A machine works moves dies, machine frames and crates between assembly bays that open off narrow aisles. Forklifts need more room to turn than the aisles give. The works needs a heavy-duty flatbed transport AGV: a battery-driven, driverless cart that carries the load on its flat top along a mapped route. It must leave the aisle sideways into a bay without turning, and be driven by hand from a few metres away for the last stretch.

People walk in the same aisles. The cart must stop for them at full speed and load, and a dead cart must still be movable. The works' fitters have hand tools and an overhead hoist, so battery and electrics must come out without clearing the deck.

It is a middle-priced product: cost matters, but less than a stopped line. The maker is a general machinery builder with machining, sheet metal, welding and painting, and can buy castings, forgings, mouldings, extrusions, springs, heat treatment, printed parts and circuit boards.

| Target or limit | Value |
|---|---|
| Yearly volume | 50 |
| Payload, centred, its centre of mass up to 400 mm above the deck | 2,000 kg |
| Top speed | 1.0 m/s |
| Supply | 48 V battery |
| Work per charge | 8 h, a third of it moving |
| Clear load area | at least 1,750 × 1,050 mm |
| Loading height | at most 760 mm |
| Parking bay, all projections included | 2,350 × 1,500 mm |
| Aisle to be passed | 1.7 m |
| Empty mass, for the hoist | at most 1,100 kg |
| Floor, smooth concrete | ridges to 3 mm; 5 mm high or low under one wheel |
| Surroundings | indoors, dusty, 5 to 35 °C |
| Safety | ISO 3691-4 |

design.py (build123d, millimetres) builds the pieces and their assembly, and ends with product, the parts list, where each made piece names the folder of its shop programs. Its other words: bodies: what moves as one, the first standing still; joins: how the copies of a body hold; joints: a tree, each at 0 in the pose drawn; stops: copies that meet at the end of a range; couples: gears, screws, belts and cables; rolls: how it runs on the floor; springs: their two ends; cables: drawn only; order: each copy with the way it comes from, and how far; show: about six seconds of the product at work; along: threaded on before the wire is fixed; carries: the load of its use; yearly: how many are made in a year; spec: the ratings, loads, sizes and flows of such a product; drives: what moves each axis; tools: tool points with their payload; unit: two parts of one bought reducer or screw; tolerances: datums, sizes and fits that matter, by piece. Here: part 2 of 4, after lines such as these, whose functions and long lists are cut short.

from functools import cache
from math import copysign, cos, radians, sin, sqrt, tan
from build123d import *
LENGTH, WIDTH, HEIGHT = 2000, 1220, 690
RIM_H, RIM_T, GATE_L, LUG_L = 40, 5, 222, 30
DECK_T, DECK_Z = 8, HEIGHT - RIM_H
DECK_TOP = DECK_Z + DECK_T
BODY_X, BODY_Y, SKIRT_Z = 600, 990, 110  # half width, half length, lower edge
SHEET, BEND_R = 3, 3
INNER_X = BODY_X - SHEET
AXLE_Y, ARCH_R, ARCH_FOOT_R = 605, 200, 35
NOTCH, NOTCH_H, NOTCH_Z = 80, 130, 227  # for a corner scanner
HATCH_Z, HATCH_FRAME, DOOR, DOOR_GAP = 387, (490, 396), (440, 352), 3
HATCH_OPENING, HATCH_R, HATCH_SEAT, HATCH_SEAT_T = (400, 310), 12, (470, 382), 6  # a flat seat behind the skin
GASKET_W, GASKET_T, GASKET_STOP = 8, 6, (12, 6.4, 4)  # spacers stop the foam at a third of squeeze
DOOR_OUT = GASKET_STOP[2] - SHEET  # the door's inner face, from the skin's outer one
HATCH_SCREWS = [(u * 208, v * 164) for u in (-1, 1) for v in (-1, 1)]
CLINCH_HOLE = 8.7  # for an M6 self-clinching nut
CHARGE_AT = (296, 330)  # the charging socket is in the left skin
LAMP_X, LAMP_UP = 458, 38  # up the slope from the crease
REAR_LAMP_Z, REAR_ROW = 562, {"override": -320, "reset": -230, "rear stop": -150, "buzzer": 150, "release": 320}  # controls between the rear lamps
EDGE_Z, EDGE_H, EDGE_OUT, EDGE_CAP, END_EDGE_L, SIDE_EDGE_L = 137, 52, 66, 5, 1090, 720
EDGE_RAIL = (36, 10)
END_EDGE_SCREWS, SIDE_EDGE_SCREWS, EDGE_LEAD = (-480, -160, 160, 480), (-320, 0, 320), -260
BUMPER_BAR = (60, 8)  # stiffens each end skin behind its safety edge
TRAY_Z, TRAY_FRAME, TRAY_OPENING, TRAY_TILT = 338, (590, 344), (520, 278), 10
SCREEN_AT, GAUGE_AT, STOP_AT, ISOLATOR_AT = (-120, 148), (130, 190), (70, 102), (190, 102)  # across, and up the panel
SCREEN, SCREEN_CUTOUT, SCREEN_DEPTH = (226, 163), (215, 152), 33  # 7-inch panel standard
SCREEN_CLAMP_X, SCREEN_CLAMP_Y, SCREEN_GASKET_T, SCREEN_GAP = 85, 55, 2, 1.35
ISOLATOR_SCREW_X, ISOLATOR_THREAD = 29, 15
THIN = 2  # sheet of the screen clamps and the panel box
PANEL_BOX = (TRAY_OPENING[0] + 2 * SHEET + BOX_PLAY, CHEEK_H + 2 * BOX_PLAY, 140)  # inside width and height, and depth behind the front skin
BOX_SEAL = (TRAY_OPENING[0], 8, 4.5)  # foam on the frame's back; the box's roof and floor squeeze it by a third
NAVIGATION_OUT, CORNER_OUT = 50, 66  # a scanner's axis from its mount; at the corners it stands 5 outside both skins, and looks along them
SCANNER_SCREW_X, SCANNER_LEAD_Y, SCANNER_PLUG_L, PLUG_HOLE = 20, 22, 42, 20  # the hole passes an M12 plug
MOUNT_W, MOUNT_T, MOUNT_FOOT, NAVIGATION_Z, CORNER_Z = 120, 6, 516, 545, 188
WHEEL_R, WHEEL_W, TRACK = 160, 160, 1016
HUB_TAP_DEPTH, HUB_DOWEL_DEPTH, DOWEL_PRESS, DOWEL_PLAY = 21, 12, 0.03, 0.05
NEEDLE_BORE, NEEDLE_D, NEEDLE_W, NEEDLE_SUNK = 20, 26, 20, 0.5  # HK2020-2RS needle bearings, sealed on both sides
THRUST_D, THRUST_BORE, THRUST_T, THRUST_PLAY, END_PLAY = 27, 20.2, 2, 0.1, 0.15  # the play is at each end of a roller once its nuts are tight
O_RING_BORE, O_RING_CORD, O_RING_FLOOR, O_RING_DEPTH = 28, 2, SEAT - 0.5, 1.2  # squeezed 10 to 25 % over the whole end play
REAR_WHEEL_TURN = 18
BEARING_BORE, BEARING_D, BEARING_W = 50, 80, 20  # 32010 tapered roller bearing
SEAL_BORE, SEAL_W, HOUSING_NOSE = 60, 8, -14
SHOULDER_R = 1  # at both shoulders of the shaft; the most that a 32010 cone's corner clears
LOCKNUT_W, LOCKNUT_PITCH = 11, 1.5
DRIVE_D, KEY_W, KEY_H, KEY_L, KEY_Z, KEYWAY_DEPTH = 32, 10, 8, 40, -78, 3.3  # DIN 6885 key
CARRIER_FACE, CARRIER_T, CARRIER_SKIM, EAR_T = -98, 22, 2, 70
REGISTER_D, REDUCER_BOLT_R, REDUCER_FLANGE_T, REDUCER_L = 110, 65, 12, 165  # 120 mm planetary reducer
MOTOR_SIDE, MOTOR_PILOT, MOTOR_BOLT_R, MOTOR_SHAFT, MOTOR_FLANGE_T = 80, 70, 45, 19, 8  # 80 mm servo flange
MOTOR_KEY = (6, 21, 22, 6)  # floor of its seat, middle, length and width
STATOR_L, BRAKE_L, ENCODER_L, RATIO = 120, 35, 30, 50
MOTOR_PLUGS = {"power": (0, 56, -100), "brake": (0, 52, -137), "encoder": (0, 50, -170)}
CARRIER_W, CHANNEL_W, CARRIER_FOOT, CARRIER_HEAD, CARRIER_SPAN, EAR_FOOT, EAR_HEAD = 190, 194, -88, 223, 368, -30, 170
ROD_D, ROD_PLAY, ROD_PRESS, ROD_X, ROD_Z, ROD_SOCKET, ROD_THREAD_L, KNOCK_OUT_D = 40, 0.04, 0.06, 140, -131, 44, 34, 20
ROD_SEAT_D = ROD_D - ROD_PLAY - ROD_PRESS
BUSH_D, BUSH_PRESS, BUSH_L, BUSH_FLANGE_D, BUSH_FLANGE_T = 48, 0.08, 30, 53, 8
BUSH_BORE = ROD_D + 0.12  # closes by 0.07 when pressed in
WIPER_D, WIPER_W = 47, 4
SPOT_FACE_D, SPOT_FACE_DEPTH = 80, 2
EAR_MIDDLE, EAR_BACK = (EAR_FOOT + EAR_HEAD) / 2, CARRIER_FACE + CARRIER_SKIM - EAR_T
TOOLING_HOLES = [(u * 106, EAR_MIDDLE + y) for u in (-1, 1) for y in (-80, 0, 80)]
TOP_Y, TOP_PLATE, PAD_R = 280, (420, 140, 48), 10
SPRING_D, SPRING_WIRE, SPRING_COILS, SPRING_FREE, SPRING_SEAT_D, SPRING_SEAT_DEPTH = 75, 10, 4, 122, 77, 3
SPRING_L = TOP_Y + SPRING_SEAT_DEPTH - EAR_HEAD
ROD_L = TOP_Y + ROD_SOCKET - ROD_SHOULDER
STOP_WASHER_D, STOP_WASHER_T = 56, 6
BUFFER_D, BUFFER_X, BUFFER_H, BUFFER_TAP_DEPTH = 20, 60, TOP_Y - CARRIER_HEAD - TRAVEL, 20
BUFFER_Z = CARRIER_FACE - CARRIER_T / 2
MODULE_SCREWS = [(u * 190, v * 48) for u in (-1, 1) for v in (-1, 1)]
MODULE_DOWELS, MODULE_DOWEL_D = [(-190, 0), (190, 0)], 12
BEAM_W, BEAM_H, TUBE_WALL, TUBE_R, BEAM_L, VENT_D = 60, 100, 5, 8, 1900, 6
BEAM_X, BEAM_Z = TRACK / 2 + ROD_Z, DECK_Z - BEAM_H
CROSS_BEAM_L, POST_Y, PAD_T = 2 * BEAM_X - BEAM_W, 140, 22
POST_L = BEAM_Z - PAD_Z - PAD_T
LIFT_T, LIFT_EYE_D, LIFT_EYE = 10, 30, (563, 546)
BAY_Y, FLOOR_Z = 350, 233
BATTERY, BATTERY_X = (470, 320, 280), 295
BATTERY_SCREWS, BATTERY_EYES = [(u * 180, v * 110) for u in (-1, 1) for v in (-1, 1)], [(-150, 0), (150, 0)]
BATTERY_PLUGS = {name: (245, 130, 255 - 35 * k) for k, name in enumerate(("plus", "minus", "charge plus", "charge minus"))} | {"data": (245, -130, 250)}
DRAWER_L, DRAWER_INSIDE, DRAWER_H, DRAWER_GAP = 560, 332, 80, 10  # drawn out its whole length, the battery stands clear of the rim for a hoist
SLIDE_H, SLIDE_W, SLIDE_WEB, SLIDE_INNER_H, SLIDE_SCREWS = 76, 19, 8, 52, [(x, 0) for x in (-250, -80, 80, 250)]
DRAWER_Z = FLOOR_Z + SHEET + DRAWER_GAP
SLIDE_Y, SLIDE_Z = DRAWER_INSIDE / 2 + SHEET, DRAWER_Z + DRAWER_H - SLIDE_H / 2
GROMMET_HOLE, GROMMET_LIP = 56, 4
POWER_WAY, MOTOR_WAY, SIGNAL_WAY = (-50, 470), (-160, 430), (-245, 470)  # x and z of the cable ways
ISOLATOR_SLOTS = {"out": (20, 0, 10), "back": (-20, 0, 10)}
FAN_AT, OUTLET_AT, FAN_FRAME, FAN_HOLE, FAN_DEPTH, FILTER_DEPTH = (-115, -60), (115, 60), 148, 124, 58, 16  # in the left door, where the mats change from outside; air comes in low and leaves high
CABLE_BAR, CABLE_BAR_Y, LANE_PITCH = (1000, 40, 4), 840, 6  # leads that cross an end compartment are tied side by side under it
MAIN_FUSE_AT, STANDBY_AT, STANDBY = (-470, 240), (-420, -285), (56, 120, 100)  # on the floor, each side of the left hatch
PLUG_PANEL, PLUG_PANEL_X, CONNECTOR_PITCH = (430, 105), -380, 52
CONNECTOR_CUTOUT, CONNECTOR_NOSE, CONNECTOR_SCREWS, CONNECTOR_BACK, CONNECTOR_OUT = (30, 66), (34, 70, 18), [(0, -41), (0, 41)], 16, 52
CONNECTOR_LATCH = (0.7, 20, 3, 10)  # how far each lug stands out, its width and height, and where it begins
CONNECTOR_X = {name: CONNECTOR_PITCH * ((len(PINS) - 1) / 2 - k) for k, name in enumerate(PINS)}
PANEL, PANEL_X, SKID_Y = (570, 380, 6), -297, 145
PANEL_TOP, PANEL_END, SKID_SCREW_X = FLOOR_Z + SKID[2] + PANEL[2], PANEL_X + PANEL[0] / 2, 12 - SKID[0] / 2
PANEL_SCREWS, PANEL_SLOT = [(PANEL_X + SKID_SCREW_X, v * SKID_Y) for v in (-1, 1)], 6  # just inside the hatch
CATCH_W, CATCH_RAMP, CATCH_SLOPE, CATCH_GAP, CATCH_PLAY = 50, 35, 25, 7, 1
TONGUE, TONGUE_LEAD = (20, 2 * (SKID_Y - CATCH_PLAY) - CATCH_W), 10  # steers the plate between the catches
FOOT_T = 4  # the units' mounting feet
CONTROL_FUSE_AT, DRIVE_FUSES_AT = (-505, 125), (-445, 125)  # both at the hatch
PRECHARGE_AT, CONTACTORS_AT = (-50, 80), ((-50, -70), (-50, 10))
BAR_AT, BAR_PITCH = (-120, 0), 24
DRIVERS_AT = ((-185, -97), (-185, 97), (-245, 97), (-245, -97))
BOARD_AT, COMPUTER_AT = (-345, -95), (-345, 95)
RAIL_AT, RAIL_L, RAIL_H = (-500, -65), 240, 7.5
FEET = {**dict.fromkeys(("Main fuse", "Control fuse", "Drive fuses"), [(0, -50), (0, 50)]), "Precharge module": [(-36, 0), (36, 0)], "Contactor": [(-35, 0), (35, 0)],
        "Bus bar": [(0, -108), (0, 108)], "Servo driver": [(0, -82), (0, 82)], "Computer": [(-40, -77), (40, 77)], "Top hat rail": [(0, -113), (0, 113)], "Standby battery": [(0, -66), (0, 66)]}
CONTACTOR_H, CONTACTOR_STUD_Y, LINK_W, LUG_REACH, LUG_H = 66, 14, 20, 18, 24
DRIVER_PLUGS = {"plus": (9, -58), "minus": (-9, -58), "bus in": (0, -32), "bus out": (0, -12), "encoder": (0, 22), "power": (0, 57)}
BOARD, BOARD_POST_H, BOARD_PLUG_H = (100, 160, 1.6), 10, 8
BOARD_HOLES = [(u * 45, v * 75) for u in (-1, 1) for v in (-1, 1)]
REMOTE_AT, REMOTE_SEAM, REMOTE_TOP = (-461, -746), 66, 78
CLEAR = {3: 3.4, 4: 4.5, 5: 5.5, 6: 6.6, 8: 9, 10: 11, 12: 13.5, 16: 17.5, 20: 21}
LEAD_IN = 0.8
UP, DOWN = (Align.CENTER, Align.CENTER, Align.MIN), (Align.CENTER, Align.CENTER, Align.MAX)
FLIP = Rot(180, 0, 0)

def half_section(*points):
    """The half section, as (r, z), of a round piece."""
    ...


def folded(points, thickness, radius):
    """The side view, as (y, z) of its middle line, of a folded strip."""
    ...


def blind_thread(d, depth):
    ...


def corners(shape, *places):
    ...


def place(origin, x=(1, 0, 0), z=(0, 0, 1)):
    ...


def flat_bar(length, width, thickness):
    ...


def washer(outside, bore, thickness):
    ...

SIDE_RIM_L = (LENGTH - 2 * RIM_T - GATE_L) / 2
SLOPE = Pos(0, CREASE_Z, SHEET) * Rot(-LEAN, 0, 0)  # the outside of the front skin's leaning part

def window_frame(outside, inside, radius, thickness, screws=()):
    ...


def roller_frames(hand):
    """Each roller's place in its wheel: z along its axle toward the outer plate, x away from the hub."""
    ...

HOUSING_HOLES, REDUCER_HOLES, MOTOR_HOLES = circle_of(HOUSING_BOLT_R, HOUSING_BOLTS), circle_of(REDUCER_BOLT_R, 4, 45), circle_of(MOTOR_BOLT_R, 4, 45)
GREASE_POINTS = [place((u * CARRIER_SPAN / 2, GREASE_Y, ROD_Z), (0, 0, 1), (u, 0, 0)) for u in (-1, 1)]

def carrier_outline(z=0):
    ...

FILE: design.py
@cache
def make_carrier():
    """Carries housing and reducer on one register; its two ears slide on the rods."""
    with BuildPart() as carrier:
        extrude(carrier_outline(CARRIER_FACE + CARRIER_SKIM), amount=-EAR_T)
        with Locations((0, 0, CARRIER_FACE), Pos(0, 0, CARRIER_FACE - CARRIER_T) * FLIP):
            Box(CHANNEL_W, 3 * CARRIER_HEAD, EAR_T, align=UP, mode=Mode.SUBTRACT)
        Hole(REGISTER_D / 2, 2 * WHEEL_W)
        chamfer(carrier.edges(Select.LAST).filter_by(GeomType.CIRCLE), LEAD_IN)
        with Locations(*HOUSING_HOLES, *REDUCER_HOLES):
            Hole(8 / 2, 2 * WHEEL_W)
        with Locations(*TOOLING_HOLES):
            Hole(CLEAR[6] / 2, 2 * WHEEL_W)
        with Locations(*[place((u * ROD_X, y, ROD_Z), z=(0, v, 0)) for u in (-1, 1) for y, v in ((EAR_HEAD, 1), (EAR_FOOT, -1))]):
            Cylinder(SPOT_FACE_D / 2, SPOT_FACE_DEPTH, align=UP, mode=Mode.SUBTRACT)
            CounterSinkHole(BUSH_D / 2, BUSH_D / 2 + LEAD_IN, EAR_HEAD - EAR_MIDDLE, 90)
        with Locations(*GREASE_POINTS):
            Hole(6 / 2, CARRIER_SPAN / 2 - ROD_X)
    return carrier.part


@cache
def make_guide_bush():
    """Its flange holds a wiper and centres the spring; turned over, the flange is the lower stop."""
    bore, seat, top, c = BUSH_BORE / 2, (BUSH_D + BUSH_PRESS) / 2, BUSH_FLANGE_T, LEAD_IN
    with BuildPart() as bush:
        revolve(half_section((bore + c, -BUSH_L), (seat - c, -BUSH_L), (seat, 2 * c - BUSH_L), (seat, 0), (BUSH_FLANGE_D / 2, 0), (BUSH_FLANGE_D / 2, top - c), (BUSH_FLANGE_D / 2 - c, top),
                             (WIPER_D / 2 + 0.3, top), (WIPER_D / 2, top - 0.3), (WIPER_D / 2, top - WIPER_W), (bore + c, top - WIPER_W), (bore, top - WIPER_W - c), (bore, c - BUSH_L)), Axis.Z)
    return bush.part


@cache
def make_guide_rod():
    r, c = (ROD_D - ROD_PLAY) / 2, LEAD_IN
    with BuildPart() as rod:
        revolve(half_section((0, -ROD_THREAD_L), (8, -ROD_THREAD_L), (10, 2 - ROD_THREAD_L), (10, 0), (r - c, 0), (r, c), (r, ROD_L - 2 * c), (r - c, ROD_L), (0, ROD_L)), Axis.Z)  # M20 end
    return rod.part


@cache
def make_spring():
    return washer(SPRING_D, SPRING_D - 2 * SPRING_WIRE, SPRING_L)


@cache
def make_stop_washer():
    return washer(STOP_WASHER_D, CLEAR[20], STOP_WASHER_T)


RODS_IN_PLATE = [(-ROD_X, 0), (ROD_X, 0)]
BUFFERS_IN_PLATE = [(u * BUFFER_X, ROD_Z - BUFFER_Z) for u in (-1, 1)]


@cache
def make_top_plate():
    """Its underside is z = 0, and y points inboard."""
    length, width, thickness = TOP_PLATE
    with BuildPart() as plate:
        with BuildSketch():
            RectangleRounded(length, width, PAD_R)
        extrude(amount=thickness)
        with Locations(*MODULE_SCREWS):
            Hole(CLEAR[16] / 2)
        with Locations(*MODULE_DOWELS):
            Hole((MODULE_DOWEL_D - DOWEL_PRESS) / 2)
        with Locations(*[Pos(x, y, 0) * FLIP for x, y in BUFFERS_IN_PLATE]):
            blind_thread(6, BUFFER_TAP_DEPTH)
        with Locations(*[Pos(x, y, SPRING_SEAT_DEPTH) * FLIP for x, y in RODS_IN_PLATE]):
            Cylinder(SPRING_SEAT_D / 2, SPRING_SEAT_DEPTH, align=UP, mode=Mode.SUBTRACT)
            CounterSinkHole(ROD_SEAT_D / 2, ROD_SEAT_D / 2 + LEAD_IN, ROD_SOCKET - SPRING_SEAT_DEPTH, 90)
            Hole(KNOCK_OUT_D / 2, thickness)
    return plate.part


# ================================================================ electrical plate
ON_PANEL = {"Control fuse": [Pos(CONTROL_FUSE_AT)], "Drive fuses": [Pos(DRIVE_FUSES_AT)], "Precharge module": [Pos(PRECHARGE_AT)],
            "Contactor": [Pos(p) for p in CONTACTORS_AT], "Bus bar": [Pos(BAR_AT)],
            "Servo driver": [Pos(p) * Rot(0, 0, 180 * (p[1] < 0)) for p in DRIVERS_AT], "Computer": [Pos(COMPUTER_AT)], "Top hat rail": [Pos(RAIL_AT)]}
UNIT_SCREWS = {name: [tuple((at * Pos(foot)).position)[:2] for at in places for foot in FEET[name]] for name, places in ON_PANEL.items()}
UNIT_HOLES = [hole for holes in UNIT_SCREWS.values() for hole in holes]
BOARD_POSTS = [(BOARD_AT[0] + x, BOARD_AT[1] + y) for x, y in BOARD_HOLES]
LINK_PITCH = CONTACTORS_AT[1][1] - CONTACTORS_AT[0][1] - 2 * CONTACTOR_STUD_Y


@cache
def make_electrical_plate():
    """Carries the switchgear and spreads the drivers' heat."""
    with BuildPart() as plate:
        with BuildSketch() as outline:
            with Locations((PANEL_X, 0)):
                RectangleRounded(*PANEL[:2], 10)
            with Locations((PANEL_END, 0)):
                Rectangle(*TONGUE, align=(Align.MIN, Align.CENTER))
            chamfer(outline.vertices().group_by(Axis.X)[-1], TONGUE_LEAD)
            with Locations(*PANEL_SCREWS):
                SlotCenterToCenter(PANEL_SLOT, CLEAR[6], mode=Mode.SUBTRACT)
            for holes, d in ((UNIT_HOLES, 4), (BOARD_POSTS, 3)):
                with Locations(*holes):
                    Circle(d / 2, mode=Mode.SUBTRACT)
        extrude(amount=PANEL[2])
    return plate.part


@cache
def make_contactor_link():
    with BuildPart() as link:
        with BuildSketch():
            SlotCenterToCenter(LINK_PITCH, LINK_W, rotation=90)
            with GridLocations(0, LINK_PITCH, 1, 2):
                Circle(CLEAR[8] / 2, mode=Mode.SUBTRACT)
        extrude(amount=SHEET)
    return link.part


@cache
def make_controller_board():
    with BuildPart() as board:
        Box(*BOARD, align=UP)
        with Locations(*BOARD_HOLES):
            Hole(3.2 / 2)
    return board.part


# ================================================================ standard parts
@cache
def make_cap_screw(d, length):
    """ISO 4762."""
    head, key = {3: (5.5, 2.5), 4: (7, 3), 5: (8.5, 4), 6: (10, 5), 8: (13, 6), 10: (16, 8), 16: (24, 14)}[d]
    with BuildPart() as screw:
        revolve(half_section((0, -length), (d / 2 - 0.4, -length), (d / 2, 0.4 - length), (d / 2, 0), (head / 2, 0), (head / 2, 0.9 * d), (head / 2 - 0.1 * d, d), (0, d)), Axis.Z)
        extrude(hexagon(key, d), amount=-0.55 * d, mode=Mode.SUBTRACT)
    return screw.part


def hexagon(across_flats, z=0):
    with BuildSketch(Plane.XY.offset(z)) as outline:
        RegularPolygon(across_flats / 2, 6, major_radius=False)
    return outline.sketch


@cache
def make_button_screw(d, length):
    """ISO 7380."""
    head, high, key = {5: (9.5, 2.75, 3), 6: (10.5, 3.3, 4)}[d]
    with BuildPart() as screw:
        revolve(half_section((0, -length), (d / 2, -length), (d / 2, 0), (head / 2, 0), (head / 2, 0.15 * high), (0.45 * head, 0.4 * high), (0.24 * head, high), (0, high)), Axis.Z)
        extrude(hexagon(key, high), amount=-0.6 * high, mode=Mode.SUBTRACT)
    return screw.part


@cache
def make_nut(d, across_flats, high, collar=0):
    """A hexagon nut; collar is the height of a nylon insert."""
    corner = across_flats / sqrt(3)
    with BuildPart() as nut:
        extrude(hexagon(across_flats), amount=high)
        revolve(half_section((0, 0), (across_flats / 2, 0), (corner, d / 10), (corner, high - d / 10), (across_flats / 2, high), (0, high)), Axis.Z, mode=Mode.INTERSECT)
        if collar:
            with Locations((0, 0, high)):
                Cone(0.47 * across_flats, 0.4 * across_flats, collar, align=UP)
        Hole(d / 2)
    return nut.part


@cache
def make_dowel(d, length):
    with BuildPart() as pin:
        Cylinder(d / 2, length, align=UP)
        chamfer(pin.edges().filter_by(GeomType.CIRCLE), d / 10)
    return pin.part


@cache
def make_clinch_nut():
    with BuildPart() as nut:
        revolve(half_section((3, -0.9), (CLINCH_HOLE / 2, -0.9), (CLINCH_HOLE / 2, 0), (5.5, 0), (5.5, 4), (3, 4)), Axis.Z)
    return nut.part


@cache
def make_board_post():
    with BuildPart() as post:
        extrude(hexagon(5.5), amount=BOARD_POST_H)
        Cylinder(1.5, 6, align=DOWN)
        with Locations((0, 0, BOARD_POST_H)):
            Hole(1.5, 6)
    return post.part


@cache
def make_cable_lug(barrel):
    """A right-angled lug; its barrel stands LUG_REACH from the stud."""
    with BuildPart() as lug:
        with BuildSketch():
            SlotCenterPoint((LUG_REACH / 2, 0), (0, 0), 16)
            Circle(8.4 / 2, mode=Mode.SUBTRACT)
        extrude(amount=SHEET)
        with Locations((LUG_REACH, 0)):
            Cylinder(barrel / 2, LUG_H, align=UP)
    return lug.part


def grommet_section(hole, wall, bore):
    r = hole / 2
    return half_section((bore, -2), (r + GROMMET_LIP, -2), (r + GROMMET_LIP, 0), (r, 0), (r, wall), (r + GROMMET_LIP, wall), (r + GROMMET_LIP, wall + 2), (bore, wall + 2))


@cache
def make_grommet():
    with BuildPart() as grommet:
        revolve(grommet_section(GROMMET_HOLE, SHEET, GROMMET_HOLE / 2 - GROMMET_LIP), Axis.Z)
    return grommet.part


def make_cable_entry(slots, hole=GROMMET_HOLE, wall=SHEET):
    """A split grommet that is laid round leads with their plugs on, and seals on each."""
    with BuildPart() as entry:
        revolve(grommet_section(hole, wall, 0), Axis.Z)
        for x, y, d in slots.values():
            with Locations((x, y)):
                Hole(d / 2)
    return entry.part


@cache
def make_gland():
    with BuildPart() as gland:
        revolve(half_section((0, -10), (8, -10), (8, 0), (9, 0), (9, 17), (5, 22), (0, 22)), Axis.Z)
        extrude(hexagon(19), amount=4)
        extrude(hexagon(19, 7), amount=8)
        Hole(2.6)
    return gland.part


@cache
def make_needle_bearing():
    return washer(NEEDLE_D, NEEDLE_BORE, NEEDLE_W)


@cache
def make_thrust_bearing():
    return washer(THRUST_D, THRUST_BORE, THRUST_T)


@cache
def make_roller_seal():
    with BuildPart() as ring:
        Torus((O_RING_BORE + O_RING_CORD) / 2, O_RING_CORD / 2)
    return ring.part


@cache
def make_rod_wiper():
    outside, lip = WIPER_D / 2, ROD_D / 2
    with BuildPart() as wiper:
        revolve(half_section((lip + 1.5, 0), (outside, 0), (outside, WIPER_W - 0.5), (lip + 1, WIPER_W - 0.5), (lip, WIPER_W - 0.2), (lip, WIPER_W - 1.2), (lip + 1.5, 1.5)), Axis.Z)
    return wiper.part


@cache
def make_gasket_stop():
    return washer(*GASKET_STOP)


@cache
def make_grease_nipple():
    """Angled; its head looks along x."""
    with BuildPart() as nipple:
        Cylinder(3, 6, align=DOWN)
        Box(9, 9, 13, align=UP)
        with BuildSketch(Plane.XZ), Locations((0, 9)):
            Polygon((0, 0), (14, 0), (14, 2), (11.5, 3.25), (9, 2), (7, 3), (0, 3), align=None)
        revolve(axis=Axis((0, 0, 9), (1, 0, 0)))
    return nipple.part


@cache
def make_bearing_cone():
    """Inner ring with its rollers; its large end is at z = BEARING_W."""
    with BuildPart() as cone:
        revolve(half_section((BEARING_BORE / 2, 0), (31.5, 0), (37.4, 15.5), (37.4, 17), (32, 17), (32, BEARING_W), (BEARING_BORE / 2, BEARING_W)), Axis.Z)
        chamfer(cone.edges().filter_by(GeomType.CIRCLE).group_by(Axis.Z)[-1].sort_by(SortBy.RADIUS)[0], SHOULDER_R)
    return cone.part


@cache
def make_bearing_cup():
    with BuildPart() as cup:
        revolve(half_section((31.55, 0), (BEARING_D / 2, 0), (BEARING_D / 2, 15.5), (37.45, 15.5)), Axis.Z)
    return cup.part


@cache
def make_shaft_seal():
    with BuildPart() as seal:
        revolve(half_section((BEARING_D / 2, 0), (BEARING_D / 2, SEAL_W), (32, SEAL_W), (SEAL_BORE / 2, 3), (SEAL_BORE / 2, 2), (33, 1), (34, 6), (38, 6), (38, 0)), Axis.Z)
    return seal.part


@cache
def make_locknut():
    with BuildPart() as nut:
        revolve(half_section((BEARING_BORE / 2, 0), (30.5, 0), (35, 2.5), (35, LOCKNUT_W), (BEARING_BORE / 2, LOCKNUT_W)), Axis.Z)
        with PolarLocations(35, 4):
            Box(5, 6, LOCKNUT_W, align=UP, mode=Mode.SUBTRACT)
    return nut.part


def key_outline(floor=DRIVE_D / 2 - 5, z=KEY_Z, length=KEY_L, width=KEY_W):
    """A key's outline on the floor of its seat."""
    with BuildSketch(Plane.YZ.offset(floor)) as outline:
        with Locations((0, z)):
            SlotOverall(length, width, rotation=90)
    return outline.sketch


@cache
def make_key():
    with BuildPart() as key:
        extrude(key_outline(), amount=KEY_H)
    return key.part


@cache
def make_motor_key():
    with BuildPart() as key:
        extrude(key_outline(*MOTOR_KEY), amount=MOTOR_KEY[3])
    return key.part


@cache
def make_buffer():
    with BuildPart() as buffer:
        Cylinder(BUFFER_D / 2, BUFFER_H, align=UP)
        fillet(buffer.edges().sort_by(Axis.Z)[-1], 3)
        Cylinder(3, 18, align=DOWN)
    return buffer.part


# ================================================================ bought units: reducer and motor
REDUCER_Z = CARRIER_FACE - CARRIER_T
MOTOR_Z = REDUCER_Z - REDUCER_L


@cache
def make_reducer_case():
    with BuildPart() as case:
        with BuildSketch():
            RectangleRounded(120, 120, 14)
            with Locations(*REDUCER_HOLES):
                Circle(CLEAR[8] / 2, mode=Mode.SUBTRACT)
        extrude(amount=-REDUCER_FLANGE_T)
        Cylinder(REGISTER_D / 2, 6, align=UP)
        Cylinder(56, 120, align=DOWN)
        with BuildSketch(Plane.XY.offset(-120)):
            RectangleRounded(90, 90, 20)
        extrude(amount=120 - REDUCER_L)
        revolve(half_section((0, 6), (20.05, 6), (20.05, -30), (46, -30), (46, -112), (18.05, -112), (18.05, 5 - REDUCER_L), (MOTOR_PILOT / 2, 5 - REDUCER_L), (MOTOR_PILOT / 2, -REDUCER_L), (0, -REDUCER_L)),
                Axis.Z, mode=Mode.SUBTRACT)
        with Locations(*[(x, y, -REDUCER_L) for x, y in MOTOR_HOLES]):
            Hole(3, 15)
    return case.part


@cache
def make_reducer_output():
    """Planet carrier and keyed shaft, drawn in the wheel's coordinates."""
    steps = ((0, 65), (DRIVE_D / 2 - 1, 65), (DRIVE_D / 2, 64), (DRIVE_D / 2, 8), (20, 8), (20, -30.1), (44, -30.1), (44, -100), (0, -100))
    with BuildPart() as output:
        revolve(half_section(*[(r, z + REDUCER_Z) for r, z in steps]), Axis.Z)
        extrude(key_outline(), amount=KEY_H, mode=Mode.SUBTRACT)
    return output.part


@cache
def make_reducer_input():
    """Sun shaft with its keyed hub."""
    with BuildPart() as sun:
        revolve(half_section((0, -100.1), (7, -100.1), (7, -108), (24, -108), (24, -111.9), (18, -111.9), (18, -158), (MOTOR_SHAFT / 2, -158), (MOTOR_SHAFT / 2, -128), (0, -128)), Axis.Z)
        with Locations((0, 0, -128)):
            Box(MOTOR_SHAFT / 2 + 2.8, MOTOR_KEY[3], 30, align=(Align.MIN, Align.CENTER, Align.MAX), mode=Mode.SUBTRACT)
    return sun.part


def motor_section(z):
    """The square body, with its corners cut away for the flange screws."""
    with BuildSketch(Plane.XY.offset(z)) as section:
        RectangleRounded(MOTOR_SIDE, MOTOR_SIDE, 6)
        with GridLocations(MOTOR_SIDE, MOTOR_SIDE, 2, 2):
            RectangleRounded(31, 31, 7, mode=Mode.SUBTRACT)
    return section.sketch


def motor_plug(name, d):
    x, y, z = MOTOR_PLUGS[name]
    with Locations(place((x, y, z), z=(0, 1, 0))):
        Cylinder(d / 2, y - 34, align=DOWN)


@cache
def make_motor_stator():
    with BuildPart() as stator:
        with BuildSketch():
            RectangleRounded(MOTOR_SIDE, MOTOR_SIDE, 6)
            with Locations(*MOTOR_HOLES):
                Circle(CLEAR[6] / 2, mode=Mode.SUBTRACT)
        extrude(amount=-MOTOR_FLANGE_T)
        extrude(motor_section(0), amount=-STATOR_L)
        Cylinder(MOTOR_PILOT / 2, 3, align=UP)
        motor_plug("power", 24)
        revolve(half_section((0, 3), (10.05, 3), (10.05, -20), (22, -20), (22, -108), (10.05, -108), (10.05, -STATOR_L), (0, -STATOR_L)), Axis.Z, mode=Mode.SUBTRACT)
    return stator.part


@cache
def make_motor_rotor():
    end = 10 - STATOR_L - BRAKE_L - ENCODER_L
    with BuildPart() as rotor:
        revolve(half_section((0, 35), (MOTOR_SHAFT / 2, 35), (MOTOR_SHAFT / 2, 4), (10, 4), (10, -20.1), (21.5, -20.1), (21.5, -107.9), (10, -107.9), (10, -STATOR_L), (5, -STATOR_L), (5, end), (0, end)), Axis.Z)
        extrude(key_outline(*MOTOR_KEY), amount=MOTOR_KEY[3], mode=Mode.SUBTRACT)
    return rotor.part


@cache
def make_motor_brake():
    with BuildPart() as brake:
        extrude(motor_section(-STATOR_L), amount=-BRAKE_L)
        motor_plug("brake", 16)
        Hole(5.5, 2 * STATOR_L)
    return brake.part


@cache
def make_motor_encoder():
    with BuildPart() as encoder:
        with Locations((0, 0, -STATOR_L - BRAKE_L)):
            Cylinder(36, ENCODER_L, align=DOWN)
            fillet(encoder.edges().sort_by(Axis.Z)[0], 5)
            Hole(5.5, ENCODER_L - 8)
        motor_plug("encoder", 16)
    return encoder.part


# ================================================================ bought units on the outside
def edge_section(x):
    """A safety edge's nose; y is up and z outward."""
    half = EDGE_H / 2
    with BuildSketch(Plane.YZ.offset(x)) as section:
        with BuildLine():
            Polyline((-half, 16), (-half, 0), (half, 0), (half, 16))
            flank = TangentArc((half, 16), (8, EDGE_OUT - 4), tangent=(0, 1))
            ThreePointArc(flank @ 1, (0, EDGE_OUT), (-8, EDGE_OUT - 4))
            TangentArc((-half, 16), (-8, EDGE_OUT - 4), tangent=(0, 1))
        make_face()
    return section.sketch


@cache
def make_edge_rubber(length):
    with BuildPart() as rubber:
        extrude(edge_section(0), amount=length / 2 - EDGE_CAP, both=True)
        Box(length, *EDGE_RAIL, align=UP, mode=Mode.SUBTRACT)
        with Locations((0, 0, 32)):  # the switching chamber
            Cylinder(17, length, rotation=(0, 90, 0), mode=Mode.SUBTRACT)
    return rubber.part


@cache
def make_edge_rail(length, screws):
    with BuildPart() as rail:
        Box(length - 2 * EDGE_CAP, *EDGE_RAIL, align=UP)
        with Locations(*[(x, 0) for x in screws]):
            Hole(5 / 2)
        with Locations((EDGE_LEAD, 0)):  # the cable's gland
            Cylinder(5, 10, align=DOWN)
    return rail.part


@cache
def make_edge_cap():
    with BuildPart() as cap:
        extrude(edge_section(0), amount=EDGE_CAP)
        fillet(cap.faces().sort_by(Axis.X)[-1].edges(), 2)
    return cap.part


def stem(d, length):
    Cylinder(d / 2, length, align=DOWN)


@cache
def make_lamp_base():
    with BuildPart() as base:
        Cylinder(37, 10, align=UP)
        stem(16, 18)
    return base.part


@cache
def make_lamp_lens():
    with BuildPart() as lens:
        with BuildSketch(Plane.XZ):
            with BuildLine():
                Polyline((0, 10), (36, 10), (35, 30))
                shoulder = TangentArc((35, 30), (28, 40), tangent=(-1, 20))
                TangentArc((0, 47), shoulder @ 1, tangent=(1, 0))
                Line((0, 47), (0, 10))
            make_face()
        revolve(axis=Axis.Z)
        for r, z in ((10, 46.2), (20, 43.6)):  # rings of the lens
            with Locations((0, 0, z)):
                Torus(r, 0.8, mode=Mode.SUBTRACT)
    return lens.part


@cache
def make_antenna():
    with BuildPart() as puck:
        Cylinder(24, 16, align=UP)
        fillet(puck.edges().sort_by(Axis.Z)[-1], 6)
        stem(16, 18)
    return puck.part


@cache
def make_buzzer():
    with BuildPart() as buzzer:
        Cylinder(15, 12, align=UP)
        with Locations((0, 0, 12)), GridLocations(0, 5, 1, 3):
            Box(16, 2, 4, mode=Mode.SUBTRACT)
        stem(22, 45)
    return buzzer.part


@cache
def make_stop_switch():
    with BuildPart() as switch:
        Cylinder(15, 9, align=UP)
        stem(22, 45)
    return switch.part


@cache
def make_stop_head():
    with BuildPart() as head:
        revolve(half_section((0, 9), (12, 9), (12, 16), (20, 18), (20, 30), (0, 32)), Axis.Z)
        fillet(head.edges().filter_by(GeomType.CIRCLE).group_by(Axis.Z)[-1], 4)
    return head.part


@cache
def make_push_cap():
    with BuildPart() as cap:
        with Locations((0, 0, 9)):
            Cylinder(11, 2, align=UP)
        fillet(cap.edges().sort_by(Axis.Z)[-1], 1)
    return cap.part


@cache
def make_override_key():
    with BuildPart() as key:
        with Locations((0, 0, 9)):
            Cylinder(9, 2, align=UP)
        with BuildSketch(Plane.YZ), Locations((0, 24)):
            RectangleRounded(22, 20, 6)
            Rectangle(8, 14, align=(Align.CENTER, Align.MAX))
        extrude(amount=1.25, both=True)
    return key.part


@cache
def make_ring_nut(bore):
    with BuildPart() as nut:
        Cylinder(bore / 2 + 4.5, 7, align=UP)
        with PolarLocations(bore / 2 + 4.5, 8):
            Box(3, 3, 7, align=UP, mode=Mode.SUBTRACT)
        Hole(bore / 2)
    return nut.part


@cache
def make_gauge():
    with BuildPart() as gauge:
        revolve(half_section((0, -45), (26, -45), (26, 0), (29, 0), (29, 3), (27, 5), (24, 5), (23, 3), (0, 3)), Axis.Z)
        with Locations((0, 0, 3)):  # the display's window
            Box(26, 22, 2, mode=Mode.SUBTRACT)
    return gauge.part


ISOLATOR_STUDS = {name: (x, y, -88) for name, (x, y, _) in ISOLATOR_SLOTS.items()}


@cache
def make_isolator():
    with BuildPart() as switch:
        with BuildSketch(Plane.XY.offset(-SHEET)):
            RectangleRounded(72, 48, 6)
        extrude(amount=-68)
        with Locations((0, 0, -SHEET)):
            Cylinder(11, 20 + SHEET, align=UP)
            with GridLocations(2 * ISOLATOR_SCREW_X, 0, 2, 1):
                Hole(5 / 2, ISOLATOR_THREAD)
        Cylinder(4, 36, align=UP)
        with Locations(*ISOLATOR_STUDS.values()):
            Cylinder(8, 20, align=UP)
    return switch.part


@cache
def make_isolator_knob():
    with BuildPart() as knob:
        revolve(half_section((4, 20), (13, 20), (15, 31), (28.5, 37), (28.5, 52), (0, 55), (0, 38), (4, 38)), Axis.Z)
        fillet(knob.edges().filter_by(GeomType.CIRCLE).group_by(Axis.Z)[-1], 6)
    return knob.part


SCREEN_THREADS = [(u * SCREEN_CLAMP_X, v * SCREEN_CLAMP_Y) for u in (-1, 1) for v in (-1, 1)]
SCREEN_PLUG, SCREEN_BAND, SCREEN_VIEW = (0, -40, -SCREEN_DEPTH - 12), 112, (164, 98)

@cache
def make_screen_case():
    with BuildPart() as case:
        with BuildSketch():
            RectangleRounded(*SCREEN, 6)
        extrude(amount=6)
        fillet(case.edges().group_by(Axis.Z)[-1], 2)
        with BuildSketch():
            RectangleRounded(SCREEN_CUTOUT[0] - 1, SCREEN_CUTOUT[1] - 1, 3)
        extrude(amount=-SCREEN_DEPTH)
        with Locations((0, 0, 4)):
            Box(SCREEN[0] - 6, SCREEN_BAND, 2, align=UP, mode=Mode.SUBTRACT)
        with Locations(*[(x, y, -SCREEN_DEPTH) for x, y in SCREEN_THREADS]):
            Hole(4 / 2, 10)
        with Locations(SCREEN_PLUG):
            Box(32, 14, 12, align=UP)
    return case.part


@cache
def make_screen_gasket():
    return window_frame([side - 2 for side in SCREEN], SCREEN_CUTOUT, 5, SCREEN_GASKET_T)


@cache
def make_screen_glass():
    with BuildPart() as glass:
        with Locations((0, 0, 4)):
            Box(SCREEN[0] - 6, SCREEN_BAND, 1.8, align=UP)
        with Locations((0, 0, 4)):
            Box(*SCREEN_VIEW, 2, align=UP, mode=Mode.SUBTRACT)
    return glass.part


@cache
def make_screen_display():
    with BuildPart() as display:
        with Locations((0, 0, 4)):
            Box(*SCREEN_VIEW, 1, align=UP)
    return display.part


SCANNER_BASE_H = 40
SCANNER_SOCKET, SCANNER_THREAD_L = (0, 42, SCANNER_LEAD_Y - SHEET), 8  # M12 x 1, IEC 61076-2-101


def scanner_base(width, radius, lamps, display=None):
    """z is up and -y outward; the origin lies between its two screws."""
    with BuildPart() as base:
        with BuildSketch():
            with Locations((0, 3)):
                RectangleRounded(width, 74, radius)
        extrude(amount=SCANNER_BASE_H)
        fillet(base.edges().group_by(Axis.Z)[-1], 2)
        with BuildSketch(Plane.XZ.offset(34)):
            with Locations(*lamps):
                Circle(3)
            if display:
                with Locations(display):
                    RectangleRounded(26, 14, 1)
        extrude(amount=-1, mode=Mode.SUBTRACT)
        with Locations(place(SCANNER_SOCKET, z=(0, 1, 0))):
            Cylinder(7, 4, align=DOWN)
            Cylinder(6, SCANNER_THREAD_L, align=UP)
        with GridLocations(2 * SCANNER_SCREW_X, 0, 2, 1):
            Hole(4 / 2, 10)
    return base.part


@cache
def make_navigation_scanner():
    return scanner_base(62, 4, [(-18, 26), (12, 26)])


@cache
def make_navigation_window():
    with BuildPart() as window:
        with Locations((0, -2, SCANNER_BASE_H)):
            Cylinder(27, 50, align=UP)
        fillet(window.edges().sort_by(Axis.Z)[-1], 3)
        with Locations((0, 28, SCANNER_BASE_H)):
            Box(36, 16, 47, align=UP)
    return window.part


@cache
def make_safety_scanner():
    return scanner_base(70, 6, [(10, 28), (21, 28), (16, 12)], (-11, 24))


@cache
def make_safety_window():
    z = SCANNER_BASE_H
    with BuildPart() as window:
        revolve(half_section((0, z), (31, z), (30, z + 10), (26, z + 14), (25, z + 42), (32, z + 46), (32, z + 51), (0, z + 51)), Axis.Z)
    return window.part


@cache
def make_scanner_plug():
    with BuildPart() as plug:
        revolve(half_section((6, 0), (7.5, 0), (7.5, 16), (6.5, 16), (6.5, 32), (4, SCANNER_PLUG_L), (0, SCANNER_PLUG_L), (0, SCANNER_THREAD_L + 2), (6, SCANNER_THREAD_L + 2)), Axis.Z)
    return plug.part


@cache
def make_remote_case():
    with BuildPart() as case:
        with BuildSketch():
            RectangleRounded(106, 208, 10)
        with BuildSketch(Plane.XY.offset(REMOTE_SEAM - 4)):
            RectangleRounded(118, 222, 12)
        loft()
        fillet(case.edges().group_by(Axis.Z)[0], 4)
        with BuildSketch(Plane.XY.offset(REMOTE_SEAM - 4)):
            RectangleRounded(128, 234, 14)
        extrude(amount=4)
        with GridLocations(90, 212, 2, 2):  # wells of the case screws
            Box(20, 20, 12, align=UP, mode=Mode.SUBTRACT)
    return case.part


@cache
def make_remote_guard():
    """The lid, with a chest wall and a guard handle at each end."""
    top, wall_top = 142, 104
    with BuildPart() as guard:
        for z, length in ((REMOTE_SEAM, 233), (top, 256)):
            with BuildSketch(Plane.XY.offset(z)), Locations((-30, 0)):
                RectangleRounded(186, length, 14)
        loft()
        for z, length in ((REMOTE_TOP, 212), (top + 1, 220)):
            with BuildSketch(Plane.XY.offset(z)), Locations((-48, 0)):
                RectangleRounded(200, length, 10)
        loft(mode=Mode.SUBTRACT)
        with BuildSketch(Plane.XZ) as end:
            Polygon((64, REMOTE_SEAM), (64, top - 1), (-92, top - 1), (-92, top - 20), (-58, top - 23), (-54, REMOTE_TOP - 1), (-64, REMOTE_TOP - 4), (-64, REMOTE_SEAM), align=None)
            fillet(corners(end, (64, top - 1)), 28)
            fillet(corners(end, (-92, top - 1), (-92, top - 20)), 6)
            with Locations((1, REMOTE_TOP + 1)):
                RectangleRounded(96, 43, 12, align=(Align.CENTER, Align.MIN), mode=Mode.SUBTRACT)
        extrude(amount=140, both=True, mode=Mode.INTERSECT)
        with BuildSketch(Plane.YZ) as dip:
            Polygon((-78, wall_top), (78, wall_top), (108, top + 8), (-108, top + 8), align=None)
            fillet(dip.vertices().group_by(Axis.Y)[0], 24)
        extrude(amount=110, both=True, mode=Mode.SUBTRACT)
    return guard.part


@cache
def make_joystick():
    with BuildPart() as stick:
        revolve(half_section((0, 0), (22, 0), (22, 4), (15, 7), (19, 11), (11, 15), (15, 19), (7, 23), (10, 27), (4, 30), (4, 33), (8, 35), (8, 40), (0, 42)), Axis.Z)
    return stick.part


@cache
def make_remote_strap():
    webbing, width = 2, 32
    strands = (([(-36, REMOTE_TOP - 2), (-30, 102), (20, 126), (56, 204), (112, 166), (160, 150), (242, 60), (232, 1), (196, 1)], 18),
               ([(-18, REMOTE_TOP - 2), (-6, 98), (98, 144), (142, 144), (176, 90), (206, 1), (250, 1)], 24))
    with BuildPart() as strap:
        for strand, radius in strands:
            extrude(folded(strand, webbing, radius), amount=width)
        for z, grow in ((0, 0), (width + 6, 7)):
            with BuildSketch(Plane.XY.offset(z)), Locations((66, 226)):
                Ellipse(42 + grow, 22 + grow, rotation=35)
        loft()
        for z, grow in ((0, 0), (width + 6, 7)):
            with BuildSketch(Plane.XY.offset(z)), Locations((66, 226)):
                Ellipse(38 + grow, 18 + grow, rotation=35)
        loft(mode=Mode.SUBTRACT)
        with Locations((0, -30, REMOTE_TOP)):
            Box(100, 60, 10, align=DOWN, mode=Mode.SUBTRACT)
    return strap.part


# ================================================================ bought units in the bay
def feet(name, length, width, radius=4):
    """A unit's mounting flange with its holes."""
    with BuildSketch() as flange:
        RectangleRounded(length, width, radius)
        with Locations(*FEET[name]):
            Circle(CLEAR[4] / 2, mode=Mode.SUBTRACT)
    return flange.sketch


@cache
def make_battery():
    length, width, height = BATTERY
    with BuildPart() as pack:
        Box(length, width, height, align=UP)
        fillet(pack.edges().filter_by(Axis.Z), 8)
        with Locations(*BATTERY_SCREWS):
            Hole(8 / 2, 16)
        with Locations(*[(x, y, height) for x, y in BATTERY_EYES]):  # for M10 eye bolts
            Hole(10 / 2, 20)
        for name, (x, y, z) in BATTERY_PLUGS.items():
            with Locations(place((x, y, z), (0, 1, 0), (1, 0, 0))):
                Cylinder(7 if name == "data" else 13, 20, align=DOWN)
        with BuildSketch(Plane.XY.offset(170)):  # handle
            with Locations((length / 2, 0)):
                RectangleRounded(80, 160, 16)
                RectangleRounded(58, 138, 6, mode=Mode.SUBTRACT)
        extrude(amount=12)
    return pack.part


@cache
def make_slide_rail():
    """Outer and middle member of a telescopic slide; z runs outward from the drawer's wall."""
    with BuildPart() as rail:
        with Locations((0, 0, SLIDE_W)):
            Box(DRAWER_L, SLIDE_H, SLIDE_W - 2, align=DOWN)
        Box(DRAWER_L, SLIDE_INNER_H + 0.2, SLIDE_W - SLIDE_WEB, align=UP, mode=Mode.SUBTRACT)
        with Locations(*SLIDE_SCREWS):
            Hole(6 / 2, 2 * SLIDE_W)
    return rail.part


@cache
def make_slide_runner():
    with BuildPart() as runner:
        Box(DRAWER_L, SLIDE_INNER_H, SLIDE_W - SLIDE_WEB - 0.1, align=UP)
        with Locations((DRAWER_L / 2, 0, 4)):  # the lock's release lever
            Box(28, 16, 4)
        with Locations(*SLIDE_SCREWS):
            Hole(6 / 2)
    return runner.part


FAN_PLUG = (40, 40, -FAN_DEPTH - 8)


def filter_unit(depth, plug=None):
    """Louvres over a filter mat, in a case that snaps into the door; z is outward and y up."""
    with BuildPart() as unit:
        with BuildSketch():
            RectangleRounded(FAN_FRAME, FAN_FRAME, 4)
        extrude(amount=6)
        Box(FAN_HOLE - 0.6, FAN_HOLE - 0.6, depth, align=DOWN)
        with Locations((0, 0, -SHEET)), GridLocations(FAN_HOLE - 2, 80, 2, 2):  # barbs
            Box(3, 12, 4, align=DOWN)
        with Locations((0, 0, -2)):
            Hole(FAN_HOLE / 2 - 6, depth)
            with GridLocations(0, 12, 1, 9):
                Box(FAN_HOLE - 16, 7, 8, align=UP, mode=Mode.SUBTRACT)
        if plug:
            with Locations(plug):
                Box(18, 18, 10, align=UP)
    return unit.part


@cache
def make_filter_fan():
    """Mat and impeller aren't drawn"""
    return filter_unit(FAN_DEPTH, FAN_PLUG)


@cache
def make_outlet_filter():
    return filter_unit(FILTER_DEPTH)


DRIVER_H, PLUG_H = 100, 12


@cache
def make_servo_driver():
    with BuildPart() as driver:
        extrude(feet("Servo driver", 44, 176), amount=FOOT_T)
        Box(44, 150, DRIVER_H, align=UP)
        with Locations((22, 0, 12)), GridLocations(0, 12, 1, 11):  # cooling fins
            Box(12, 7, DRIVER_H, align=UP, mode=Mode.SUBTRACT)
        with Locations(*[(x, y, DRIVER_H) for x, y in DRIVER_PLUGS.values()]):
            Box(13, 15, PLUG_H, align=UP)
    return driver.part


STUD_H, COIL_PLUG = 16, (-19, 0)


@cache
def make_contactor():
    with BuildPart() as contactor:
        extrude(feet("Contactor", 82, 30, 10), amount=FOOT_T)
        Cylinder(28, CONTACTOR_H, align=UP)
        with Locations((0, 0, CONTACTOR_H)):
            with GridLocations(0, 2 * CONTACTOR_STUD_Y, 1, 2):
                Cylinder(4, STUD_H, align=UP)
            with Locations(COIL_PLUG):
                Box(9, 10, 8, align=UP)
    return contactor.part


FUSE_STUD_Y, FUSE_H = 30, 44


@cache
def make_main_fuse():
    with BuildPart() as fuse:
        extrude(feet("Main fuse", 32, 112), amount=FOOT_T)
        Box(32, 86, 22, align=UP)
        Box(22, 34, 34, align=UP)
        with GridLocations(0, 2 * FUSE_STUD_Y, 1, 2):
            Cylinder(8, FUSE_H, align=UP)
    return fuse.part


STANDBY_PLUG = (0, -40, STANDBY[2] + 10)


@cache
def make_box_seal():
    return flat_bar(*BOX_SEAL)


@cache
def make_standby_battery():
    with BuildPart() as pack:
        extrude(feet("Standby battery", STANDBY[0], STANDBY[1] + 24), amount=FOOT_T)
        Box(*STANDBY, align=UP)
        with Locations(STANDBY_PLUG):
            Box(20, 14, 10, align=DOWN)
    return pack.part


def connector_lugs(play=0):
    out, width, high, z = CONNECTOR_LATCH
    with BuildSketch(Plane.XY.offset(z - play)) as lugs:
        Rectangle(CONNECTOR_NOSE[0] + 2 * (out + play), width + 2 * play)
    return lugs.sketch


@cache
def make_harness_socket():
    """Its flange lies on the plug panel, and z points at the hatch."""
    with BuildPart() as socket:
        with BuildSketch():
            RectangleRounded(40, 92, 4)
            with Locations(*CONNECTOR_SCREWS):
                Circle(CLEAR[4] / 2, mode=Mode.SUBTRACT)
        extrude(amount=FOOT_T)
        with BuildSketch():
            RectangleRounded(*[side - 1 for side in CONNECTOR_CUTOUT], 2)
        extrude(amount=-CONNECTOR_BACK)
        Box(*CONNECTOR_NOSE, align=UP)
        extrude(connector_lugs(), amount=CONNECTOR_LATCH[2])
    return socket.part


@cache
def make_harness_plug():
    """Its skirt latches over the socket's lugs; the contacts aren't drawn"""
    width, length, nose = CONNECTOR_NOSE
    with BuildPart() as plug:
        with BuildSketch(Plane.XY.offset(FOOT_T + 0.5)):
            RectangleRounded(width + 4, length + 4, 2)
        extrude(amount=CONNECTOR_OUT - FOOT_T - 0.5)
        chamfer(plug.edges().group_by(Axis.Z)[-1], 1.5)
        Box(width + 0.4, length + 0.4, nose, align=UP, mode=Mode.SUBTRACT)
        extrude(connector_lugs(0.1), amount=CONNECTOR_LATCH[2] + 0.2, mode=Mode.SUBTRACT)
    return plug.part


SMALL_FUSE_PLUGS = {"in": (0, -28), "out": (0, 16), "precharge": (0, 32)}
DRIVE_FUSE_PLUGS = {"in": (-24, 0)} | {name: (25, 17 * k - 34) for k, name in enumerate((0, 3, 1, 2, "precharge"))}  # the numbers are the drivers'


def fuse_holder(name, width, plugs, fuse):
    """The heavy lead lies on the stud "in", so that every thin one starts behind a fuse."""
    with BuildPart() as holder:
        extrude(feet(name, width, 112), amount=FOOT_T)
        Box(width, 86, 22, align=UP)
        Box(*fuse, 32, align=UP)
        for plug, at in plugs.items():
            with Locations(at):
                Cylinder(8 if plug == "in" else 5, FUSE_H, align=UP)
    return holder.part


@cache
def make_control_fuse():
    return fuse_holder("Control fuse", 26, SMALL_FUSE_PLUGS, (14, 18))


@cache
def make_drive_fuses():
    return fuse_holder("Drive fuses", 70, DRIVE_FUSE_PLUGS, (24, 80))


PRECHARGE_PLUGS, PRECHARGE_H = {"in": (20, 0), "out": (-20, -10), "coil": (-20, 10)}, 42


@cache
def make_precharge_module():
    with BuildPart() as module:
        extrude(feet("Precharge module", 84, 44), amount=FOOT_T)
        Box(60, 44, PRECHARGE_H - 10, align=UP)
        with Locations(*PRECHARGE_PLUGS.values()):
            Box(10, 12, PRECHARGE_H, align=UP)
    return module.part


BAR_H = 40


@cache
def make_bus_bar():
    with BuildPart() as bar:
        extrude(feet("Bus bar", 30, 230), amount=FOOT_T)
        Box(30, 200, 20, align=UP)
        Box(20, 192, 25, align=UP)
        with GridLocations(0, BAR_PITCH, 1, 8):
            Cylinder(6.5, BAR_H, align=UP)
    return bar.part


COMPUTER_PLUGS, COMPUTER_H = {"board": (30, -50), "scanner": (-30, -50)}, 60


@cache
def make_computer():
    with BuildPart() as computer:
        extrude(feet("Computer", 110, 168), amount=FOOT_T)
        Box(110, 138, COMPUTER_H - 10, align=UP)
        with Locations((0, 20, COMPUTER_H - 20)), GridLocations(10, 0, 10, 1):  # cooling fins
            Box(6, 100, 10, align=UP, mode=Mode.SUBTRACT)
        with Locations(*COMPUTER_PLUGS.values()):
            Box(18, 16, COMPUTER_H, align=UP)
    return computer.part


SOCKET_PLUGS = {"charge plus": (0, 12, -60), "charge minus": (0, -12, -60), "pilot": (16, 0, -60)}


@cache
def make_charging_socket():
    with BuildPart() as socket:
        Cylinder(32, 4, align=UP)
        stem(52, 60)
        for name, (x, y, _) in SOCKET_PLUGS.items():
            with Locations((x, y, 4)):
                Hole(3 if name == "pilot" else 5, 35)
    return socket.part


@cache
def make_socket_cap():
    with BuildPart() as cap:
        with Locations((0, 0, 4)):
            Cylinder(30, 5, align=UP)
        fillet(cap.edges().sort_by(Axis.Z)[-1], 2)
    return cap.part


@cache
def make_top_hat_rail():
    """IEC 60715, 35 x 7.5."""
    with BuildPart() as rail:
        with BuildSketch(Plane.XZ):
            Polygon((0, 0), (13.5, 0), (13.5, RAIL_H - 1), (17.5, RAIL_H - 1), (17.5, RAIL_H), (12.5, RAIL_H), (12.5, 1), (0, 1), align=None)
            mirror(about=Plane.YZ)
        extrude(amount=RAIL_L / 2, both=True)
        with Locations(*FEET["Top hat rail"]):
            Hole(CLEAR[4] / 2)
    return rail.part


RAIL_UNIT_H = 100
SAFETY_PLUGS = {name: (19 * (k // 5 - 2), 18 * (k % 5 - 2)) for k, name in enumerate((
    "left edge", "right edge", "front edge", "rear edge", "pilot", "front scanner", "front stop", "rear scanner", "rear stop", "reset",
    "speed 3", "speed 0", "speed 1", "speed 2", "override", "contactor 1", "contactor 2", "precharge", "radio", "brakes", "board"))}  # the numbers of "speed" are the motors'
BRAKE_RELAY_PLUGS = {name: (19 * (k // 2 - 2), 22 * (k % 2 - 0.5)) for k, name in enumerate(("standby", "release", 3, 2, 0, 1, None, "control", "bus in", "bus out")) if name is not None}
RECEIVER_PLUGS = {"stop": (-32, 0), "antenna": (0, 0), "board": (32, 0)}
CONVERTER_PLUGS = {"gauge": (-34, -8), "plus": (-34, 10), "minus": (0, 8), "out": (34, 0)}


def rail_unit(width, plugs):
    """A case that snaps over the rail's lips, with its plugs on top."""
    with BuildPart() as unit:
        with Locations((0, 0, 4)):
            Box(96, width, RAIL_UNIT_H - 14, align=UP)
        with BuildSketch(Plane.XZ):
            Polygon((0, 0), (16.9, 0), (16.9, RAIL_H - 1), (17.5, RAIL_H - 1), (17.5, RAIL_H), (0, RAIL_H), align=None)
            mirror(about=Plane.YZ)
        extrude(amount=width, both=True, mode=Mode.SUBTRACT)
        with Locations(*[(x, y, RAIL_UNIT_H) for x, y in plugs.values()]):
            Box(11, 14, 10, align=DOWN)
    return unit.part


@cache
def make_safety_controller():
    return rail_unit(90, SAFETY_PLUGS)


@cache
def make_radio_receiver():
    return rail_unit(45, RECEIVER_PLUGS)


@cache
def make_converter():
    return rail_unit(40, CONVERTER_PLUGS)


@cache
def make_brake_relay():
    return rail_unit(45, BRAKE_RELAY_PLUGS)


# ================================================================ where the copies lie
def spread(frames, *places):
    return [frame * at for frame in frames for at in places]


def at_height(z, points):
    return [Pos(x, y, z) for x, y in points]


def from_below(z, points):
    return [Pos(x, y, z) * FLIP for x, y in points]


CORNER_NAMES = ("front right", "rear right", "rear left", "front left")
CORNER_SIGNS = ((1, -1), (1, 1), (-1, 1), (-1, -1))
HANDS = [-u * v for u, v in CORNER_SIGNS]  # seen from above, the top rollers form an X
MODULES = [place((u * TRACK / 2, v * AXLE_Y, WHEEL_R), (0, u, 0), (u, 0, 0)) for u, v in CORNER_SIGNS]
WHEELS = [module * Rot(0, 0, REAR_WHEEL_TURN * (v > 0)) for module, (u, v) in zip(MODULES, CORNER_SIGNS)]
PLATES = spread(WHEELS, Pos(), FLIP)
ROLLER_FRAMES = [wheel * frame for wheel, hand in zip(WHEELS, HANDS) for frame in roller_frames(hand)]
ROLLER_ENDS = spread(ROLLER_FRAMES, Pos(), FLIP)
UPRIGHT = Rot(-90, 0, 0)  # in a module: z up, y inboard
TOPS = spread(MODULES, Pos(0, TOP_Y, ROD_Z) * UPRIGHT)
RODS = spread(MODULES, *[Pos(u * ROD_X, 0, ROD_Z) * UPRIGHT for u in (-1, 1)])
REDUCERS, MOTORS = spread(MODULES, Pos(0, 0, REDUCER_Z)), spread(MODULES, Pos(0, 0, MOTOR_Z))

# Outer faces of the body, with y up and z outward
RIGHT, LEFT = place((BODY_X, 0, 0), (0, 1, 0), (1, 0, 0)), place((-BODY_X, 0, 0), (0, -1, 0), (-1, 0, 0))
FRONT, REAR = place((0, -BODY_Y, 0), (1, 0, 0), (0, -1, 0)), place((0, BODY_Y, 0), (-1, 0, 0), (0, 1, 0))
BEHIND, OVERHANG = Pos(0, 0, -SHEET), WIDTH / 2 - RIM_T - BODY_X
HATCHES = spread([RIGHT, LEFT], Pos(0, HATCH_Z))
DOORS = spread(HATCHES, Pos(0, 0, DOOR_OUT))
TRAY, SERVICE = FRONT * Pos(0, TRAY_Z), REAR * Pos(0, TRAY_Z)
TRAY_SILL = TRAY * Pos(0, -TRAY_OPENING[1] / 2)
FASCIA = TRAY_SILL * Rot(-TRAY_TILT, 0, 0)
SCREEN_FRAME, ISOLATOR_FRAME = FASCIA * Pos(*SCREEN_AT, SCREEN_GAP), FASCIA * Pos(ISOLATOR_AT)
SOCKET = LEFT * Pos(-CHARGE_AT[0], CHARGE_AT[1])
ON_REAR = {name: REAR * Pos(x, REAR_LAMP_Z) for name, x in REAR_ROW.items()}
STOPS = [FASCIA * Pos(STOP_AT), ON_REAR["rear stop"]]
LAMPS = [FRONT * BEHIND * SLOPE * Pos(u * LAMP_X, LAMP_UP) for u in (-1, 1)] + [REAR * Pos(u * LAMP_X, REAR_LAMP_Z) for u in (-1, 1)]
ANTENNA = REAR * Pos(0, REAR_LAMP_Z)
BRACKETS = [FRONT * Pos(0, NAVIGATION_Z)] + spread([FRONT, REAR], Pos(INNER_X - (NOTCH - SHEET) / 2, CORNER_Z, -(NOTCH + SHEET) / 2) * Rot(0, 45, 0))
SCANNERS = [bracket * Pos(0, SHEET, out) * UPRIGHT for bracket, out in zip(BRACKETS, (NAVIGATION_OUT, CORNER_OUT, CORNER_OUT))]
BOX_BACK = TRAY * Pos(0, 0, -SHEET - PANEL_BOX[2])
END_EDGES = [FRONT * Pos(0, EDGE_Z), REAR * Pos(0, EDGE_Z) * Rot(0, 0, 180)]
SIDE_EDGES = [RIGHT * Pos(0, EDGE_Z), LEFT * Pos(0, EDGE_Z) * Rot(0, 0, 180)]
REMOTE = Pos(*REMOTE_AT, DECK_TOP)
DRAWER, DRAWER_FRAME = Pos(BATTERY_X, 0, DRAWER_Z), Pos(BATTERY_X, 0, FLOOR_Z)
SLIDES = [place((BATTERY_X, v * SLIDE_Y, SLIDE_Z), z=(0, v, 0)) for v in (-1, 1)]
BUSHES = spread(RODS, Pos(0, 0, EAR_HEAD), Pos(0, 0, EAR_FOOT) * FLIP)
CROSS_BEAM_Y = (-AXLE_Y - POST_Y, POST_Y - AXLE_Y, 0, AXLE_Y - POST_Y, AXLE_Y + POST_Y)
HANGERS = [place((x, v * (AXLE_Y + POST_Y), BEAM_Z), z=(0, -1, 0)) for x, v in ((POWER_WAY[0], -1), (SIGNAL_WAY[0], -1), (SIGNAL_WAY[0], 1))]
BULKHEADS = [place((0, y, 0), z=(0, -1, 0)) for y in (SHEET - BAY_Y, BAY_Y)]  # the rear faces of both, with y up
PLUG_FACE = place((PLUG_PANEL_X, 0, BEAM_Z - PLUG_PANEL[1] / 2), (0, -1, 0), (-1, 0, 0))
CONNECTORS = {name: PLUG_FACE * Pos(x, 0) for name, x in CONNECTOR_X.items()}
CONNECTOR_KINDS = {"Power": ("power",), "Motor": range(4), "Signal": ("bay", "front", "rear")}
LINK = Pos(CONTACTORS_AT[0][0], (CONTACTORS_AT[0][1] + CONTACTORS_AT[1][1]) / 2, PANEL_TOP + CONTACTOR_H)
STUDS = [Pos(x, y + v * CONTACTOR_STUD_Y, PANEL_TOP + CONTACTOR_H + SHEET) for x, y in CONTACTORS_AT for v in (-1, 1)]

AT = {
    "Deck": [Pos(0, 0, DECK_Z)],
    "End rim": spread([FRONT, REAR], Pos(0, HEIGHT - RIM_H / 2, OVERHANG)),
    "Side rim": spread([RIGHT, LEFT], *[Pos(u * (GATE_L + SIDE_RIM_L) / 2, HEIGHT - RIM_H / 2, OVERHANG) for u in (-1, 1)]),
    "Middle rim": spread([RIGHT, LEFT], Pos(0, HEIGHT - RIM_H / 2, OVERHANG)),
    "Rim lug": spread([RIGHT, LEFT], *[Pos(u * GATE_L / 2, HEIGHT - LUG_L / 2, OVERHANG + v * RIM_T) for u in (-1, 1) for v in (-1, 1)]),
    "Long beam": [place((u * BEAM_X, 0, BEAM_Z + BEAM_H / 2), (u, 0, 0), (0, -u, 0)) for u in (1, -1)],
    "Beam cap": [place((u * BEAM_X, v * BEAM_L / 2, BEAM_Z + BEAM_H / 2), z=(0, v, 0)) for u, v in CORNER_SIGNS],
    "Cross beam": [place((0, y, BEAM_Z + BEAM_H / 2), (0, 1, 0), (1, 0, 0)) for y in CROSS_BEAM_Y],
    "Post": spread(TOPS, *[Pos(u * POST_Y, 0, TOP_PLATE[2] + PAD_T + POST_L / 2) * Rot(0, 0, 90) for u in (-1, 1)]),
    "Drive pad": spread(TOPS, Pos(0, 0, TOP_PLATE[2])),
    "Lifting plate": [place((0, v * AXLE_Y + u * LIFT_T / 2, 0), (u, 0, 0), (0, -u, 0)) for u, v in CORNER_SIGNS],
    "Bay": [Pos(0, 0, FLOOR_Z - SHEET)],
    "Skid": [Pos(PANEL_X, v * SKID_Y, FLOOR_Z) for v in (-1, 1)],
    "Plate catch": [place((PANEL_END + CATCH_GAP + SHEET, v * SKID_Y, FLOOR_Z), (0, -1, 0), (-1, 0, 0)) for v in (-1, 1)],
    "Plug panel": [PLUG_FACE * BEHIND],
    "Cable bar": [Pos(0, v * CABLE_BAR_Y, BEAM_Z - CABLE_BAR[2]) for v in (-1, 1)],
    "Bumper bar": [Pos(0, v * (BODY_Y - SHEET - BUMPER_BAR[0] / 2), SKIRT_Z + SHEET) for v in (-1, 1)],
    "Cable hanger": HANGERS,
    "Right skin": [RIGHT * BEHIND],
    "Left skin": [Pos(-2 * BODY_X, 0, 0) * RIGHT],
    "Front skin": [FRONT * BEHIND],
    "Rear skin": [REAR * BEHIND],
    "Scanner mount": spread(BRACKETS[:1], Pos(0, 0, -MOUNT_T)),
    "Corner plate": spread(BRACKETS[1:], Pos(0, 0, -MOUNT_T)),
    "Panel box": [BOX_BACK],
    "Box side": [BOX_BACK * Pos(x, 0, PANEL_BOX[2] / 2) * Rot(0, 90, 0) for x in (-PANEL_BOX[0] / 2 - THIN, PANEL_BOX[0] / 2)],
    "Hatch frame": HATCHES,
    "Hatch seat": spread(HATCHES, Pos(0, 0, -SHEET - HATCH_SEAT_T)),
    "Hatch gasket": spread(DOORS, Pos(0, 0, -GASKET_T)),
    "Gasket stop": spread(HATCHES, *at_height(-SHEET, HATCH_SCREWS)),
    "Hatch door": DOORS[:1],
    "Vent door": DOORS[1:],
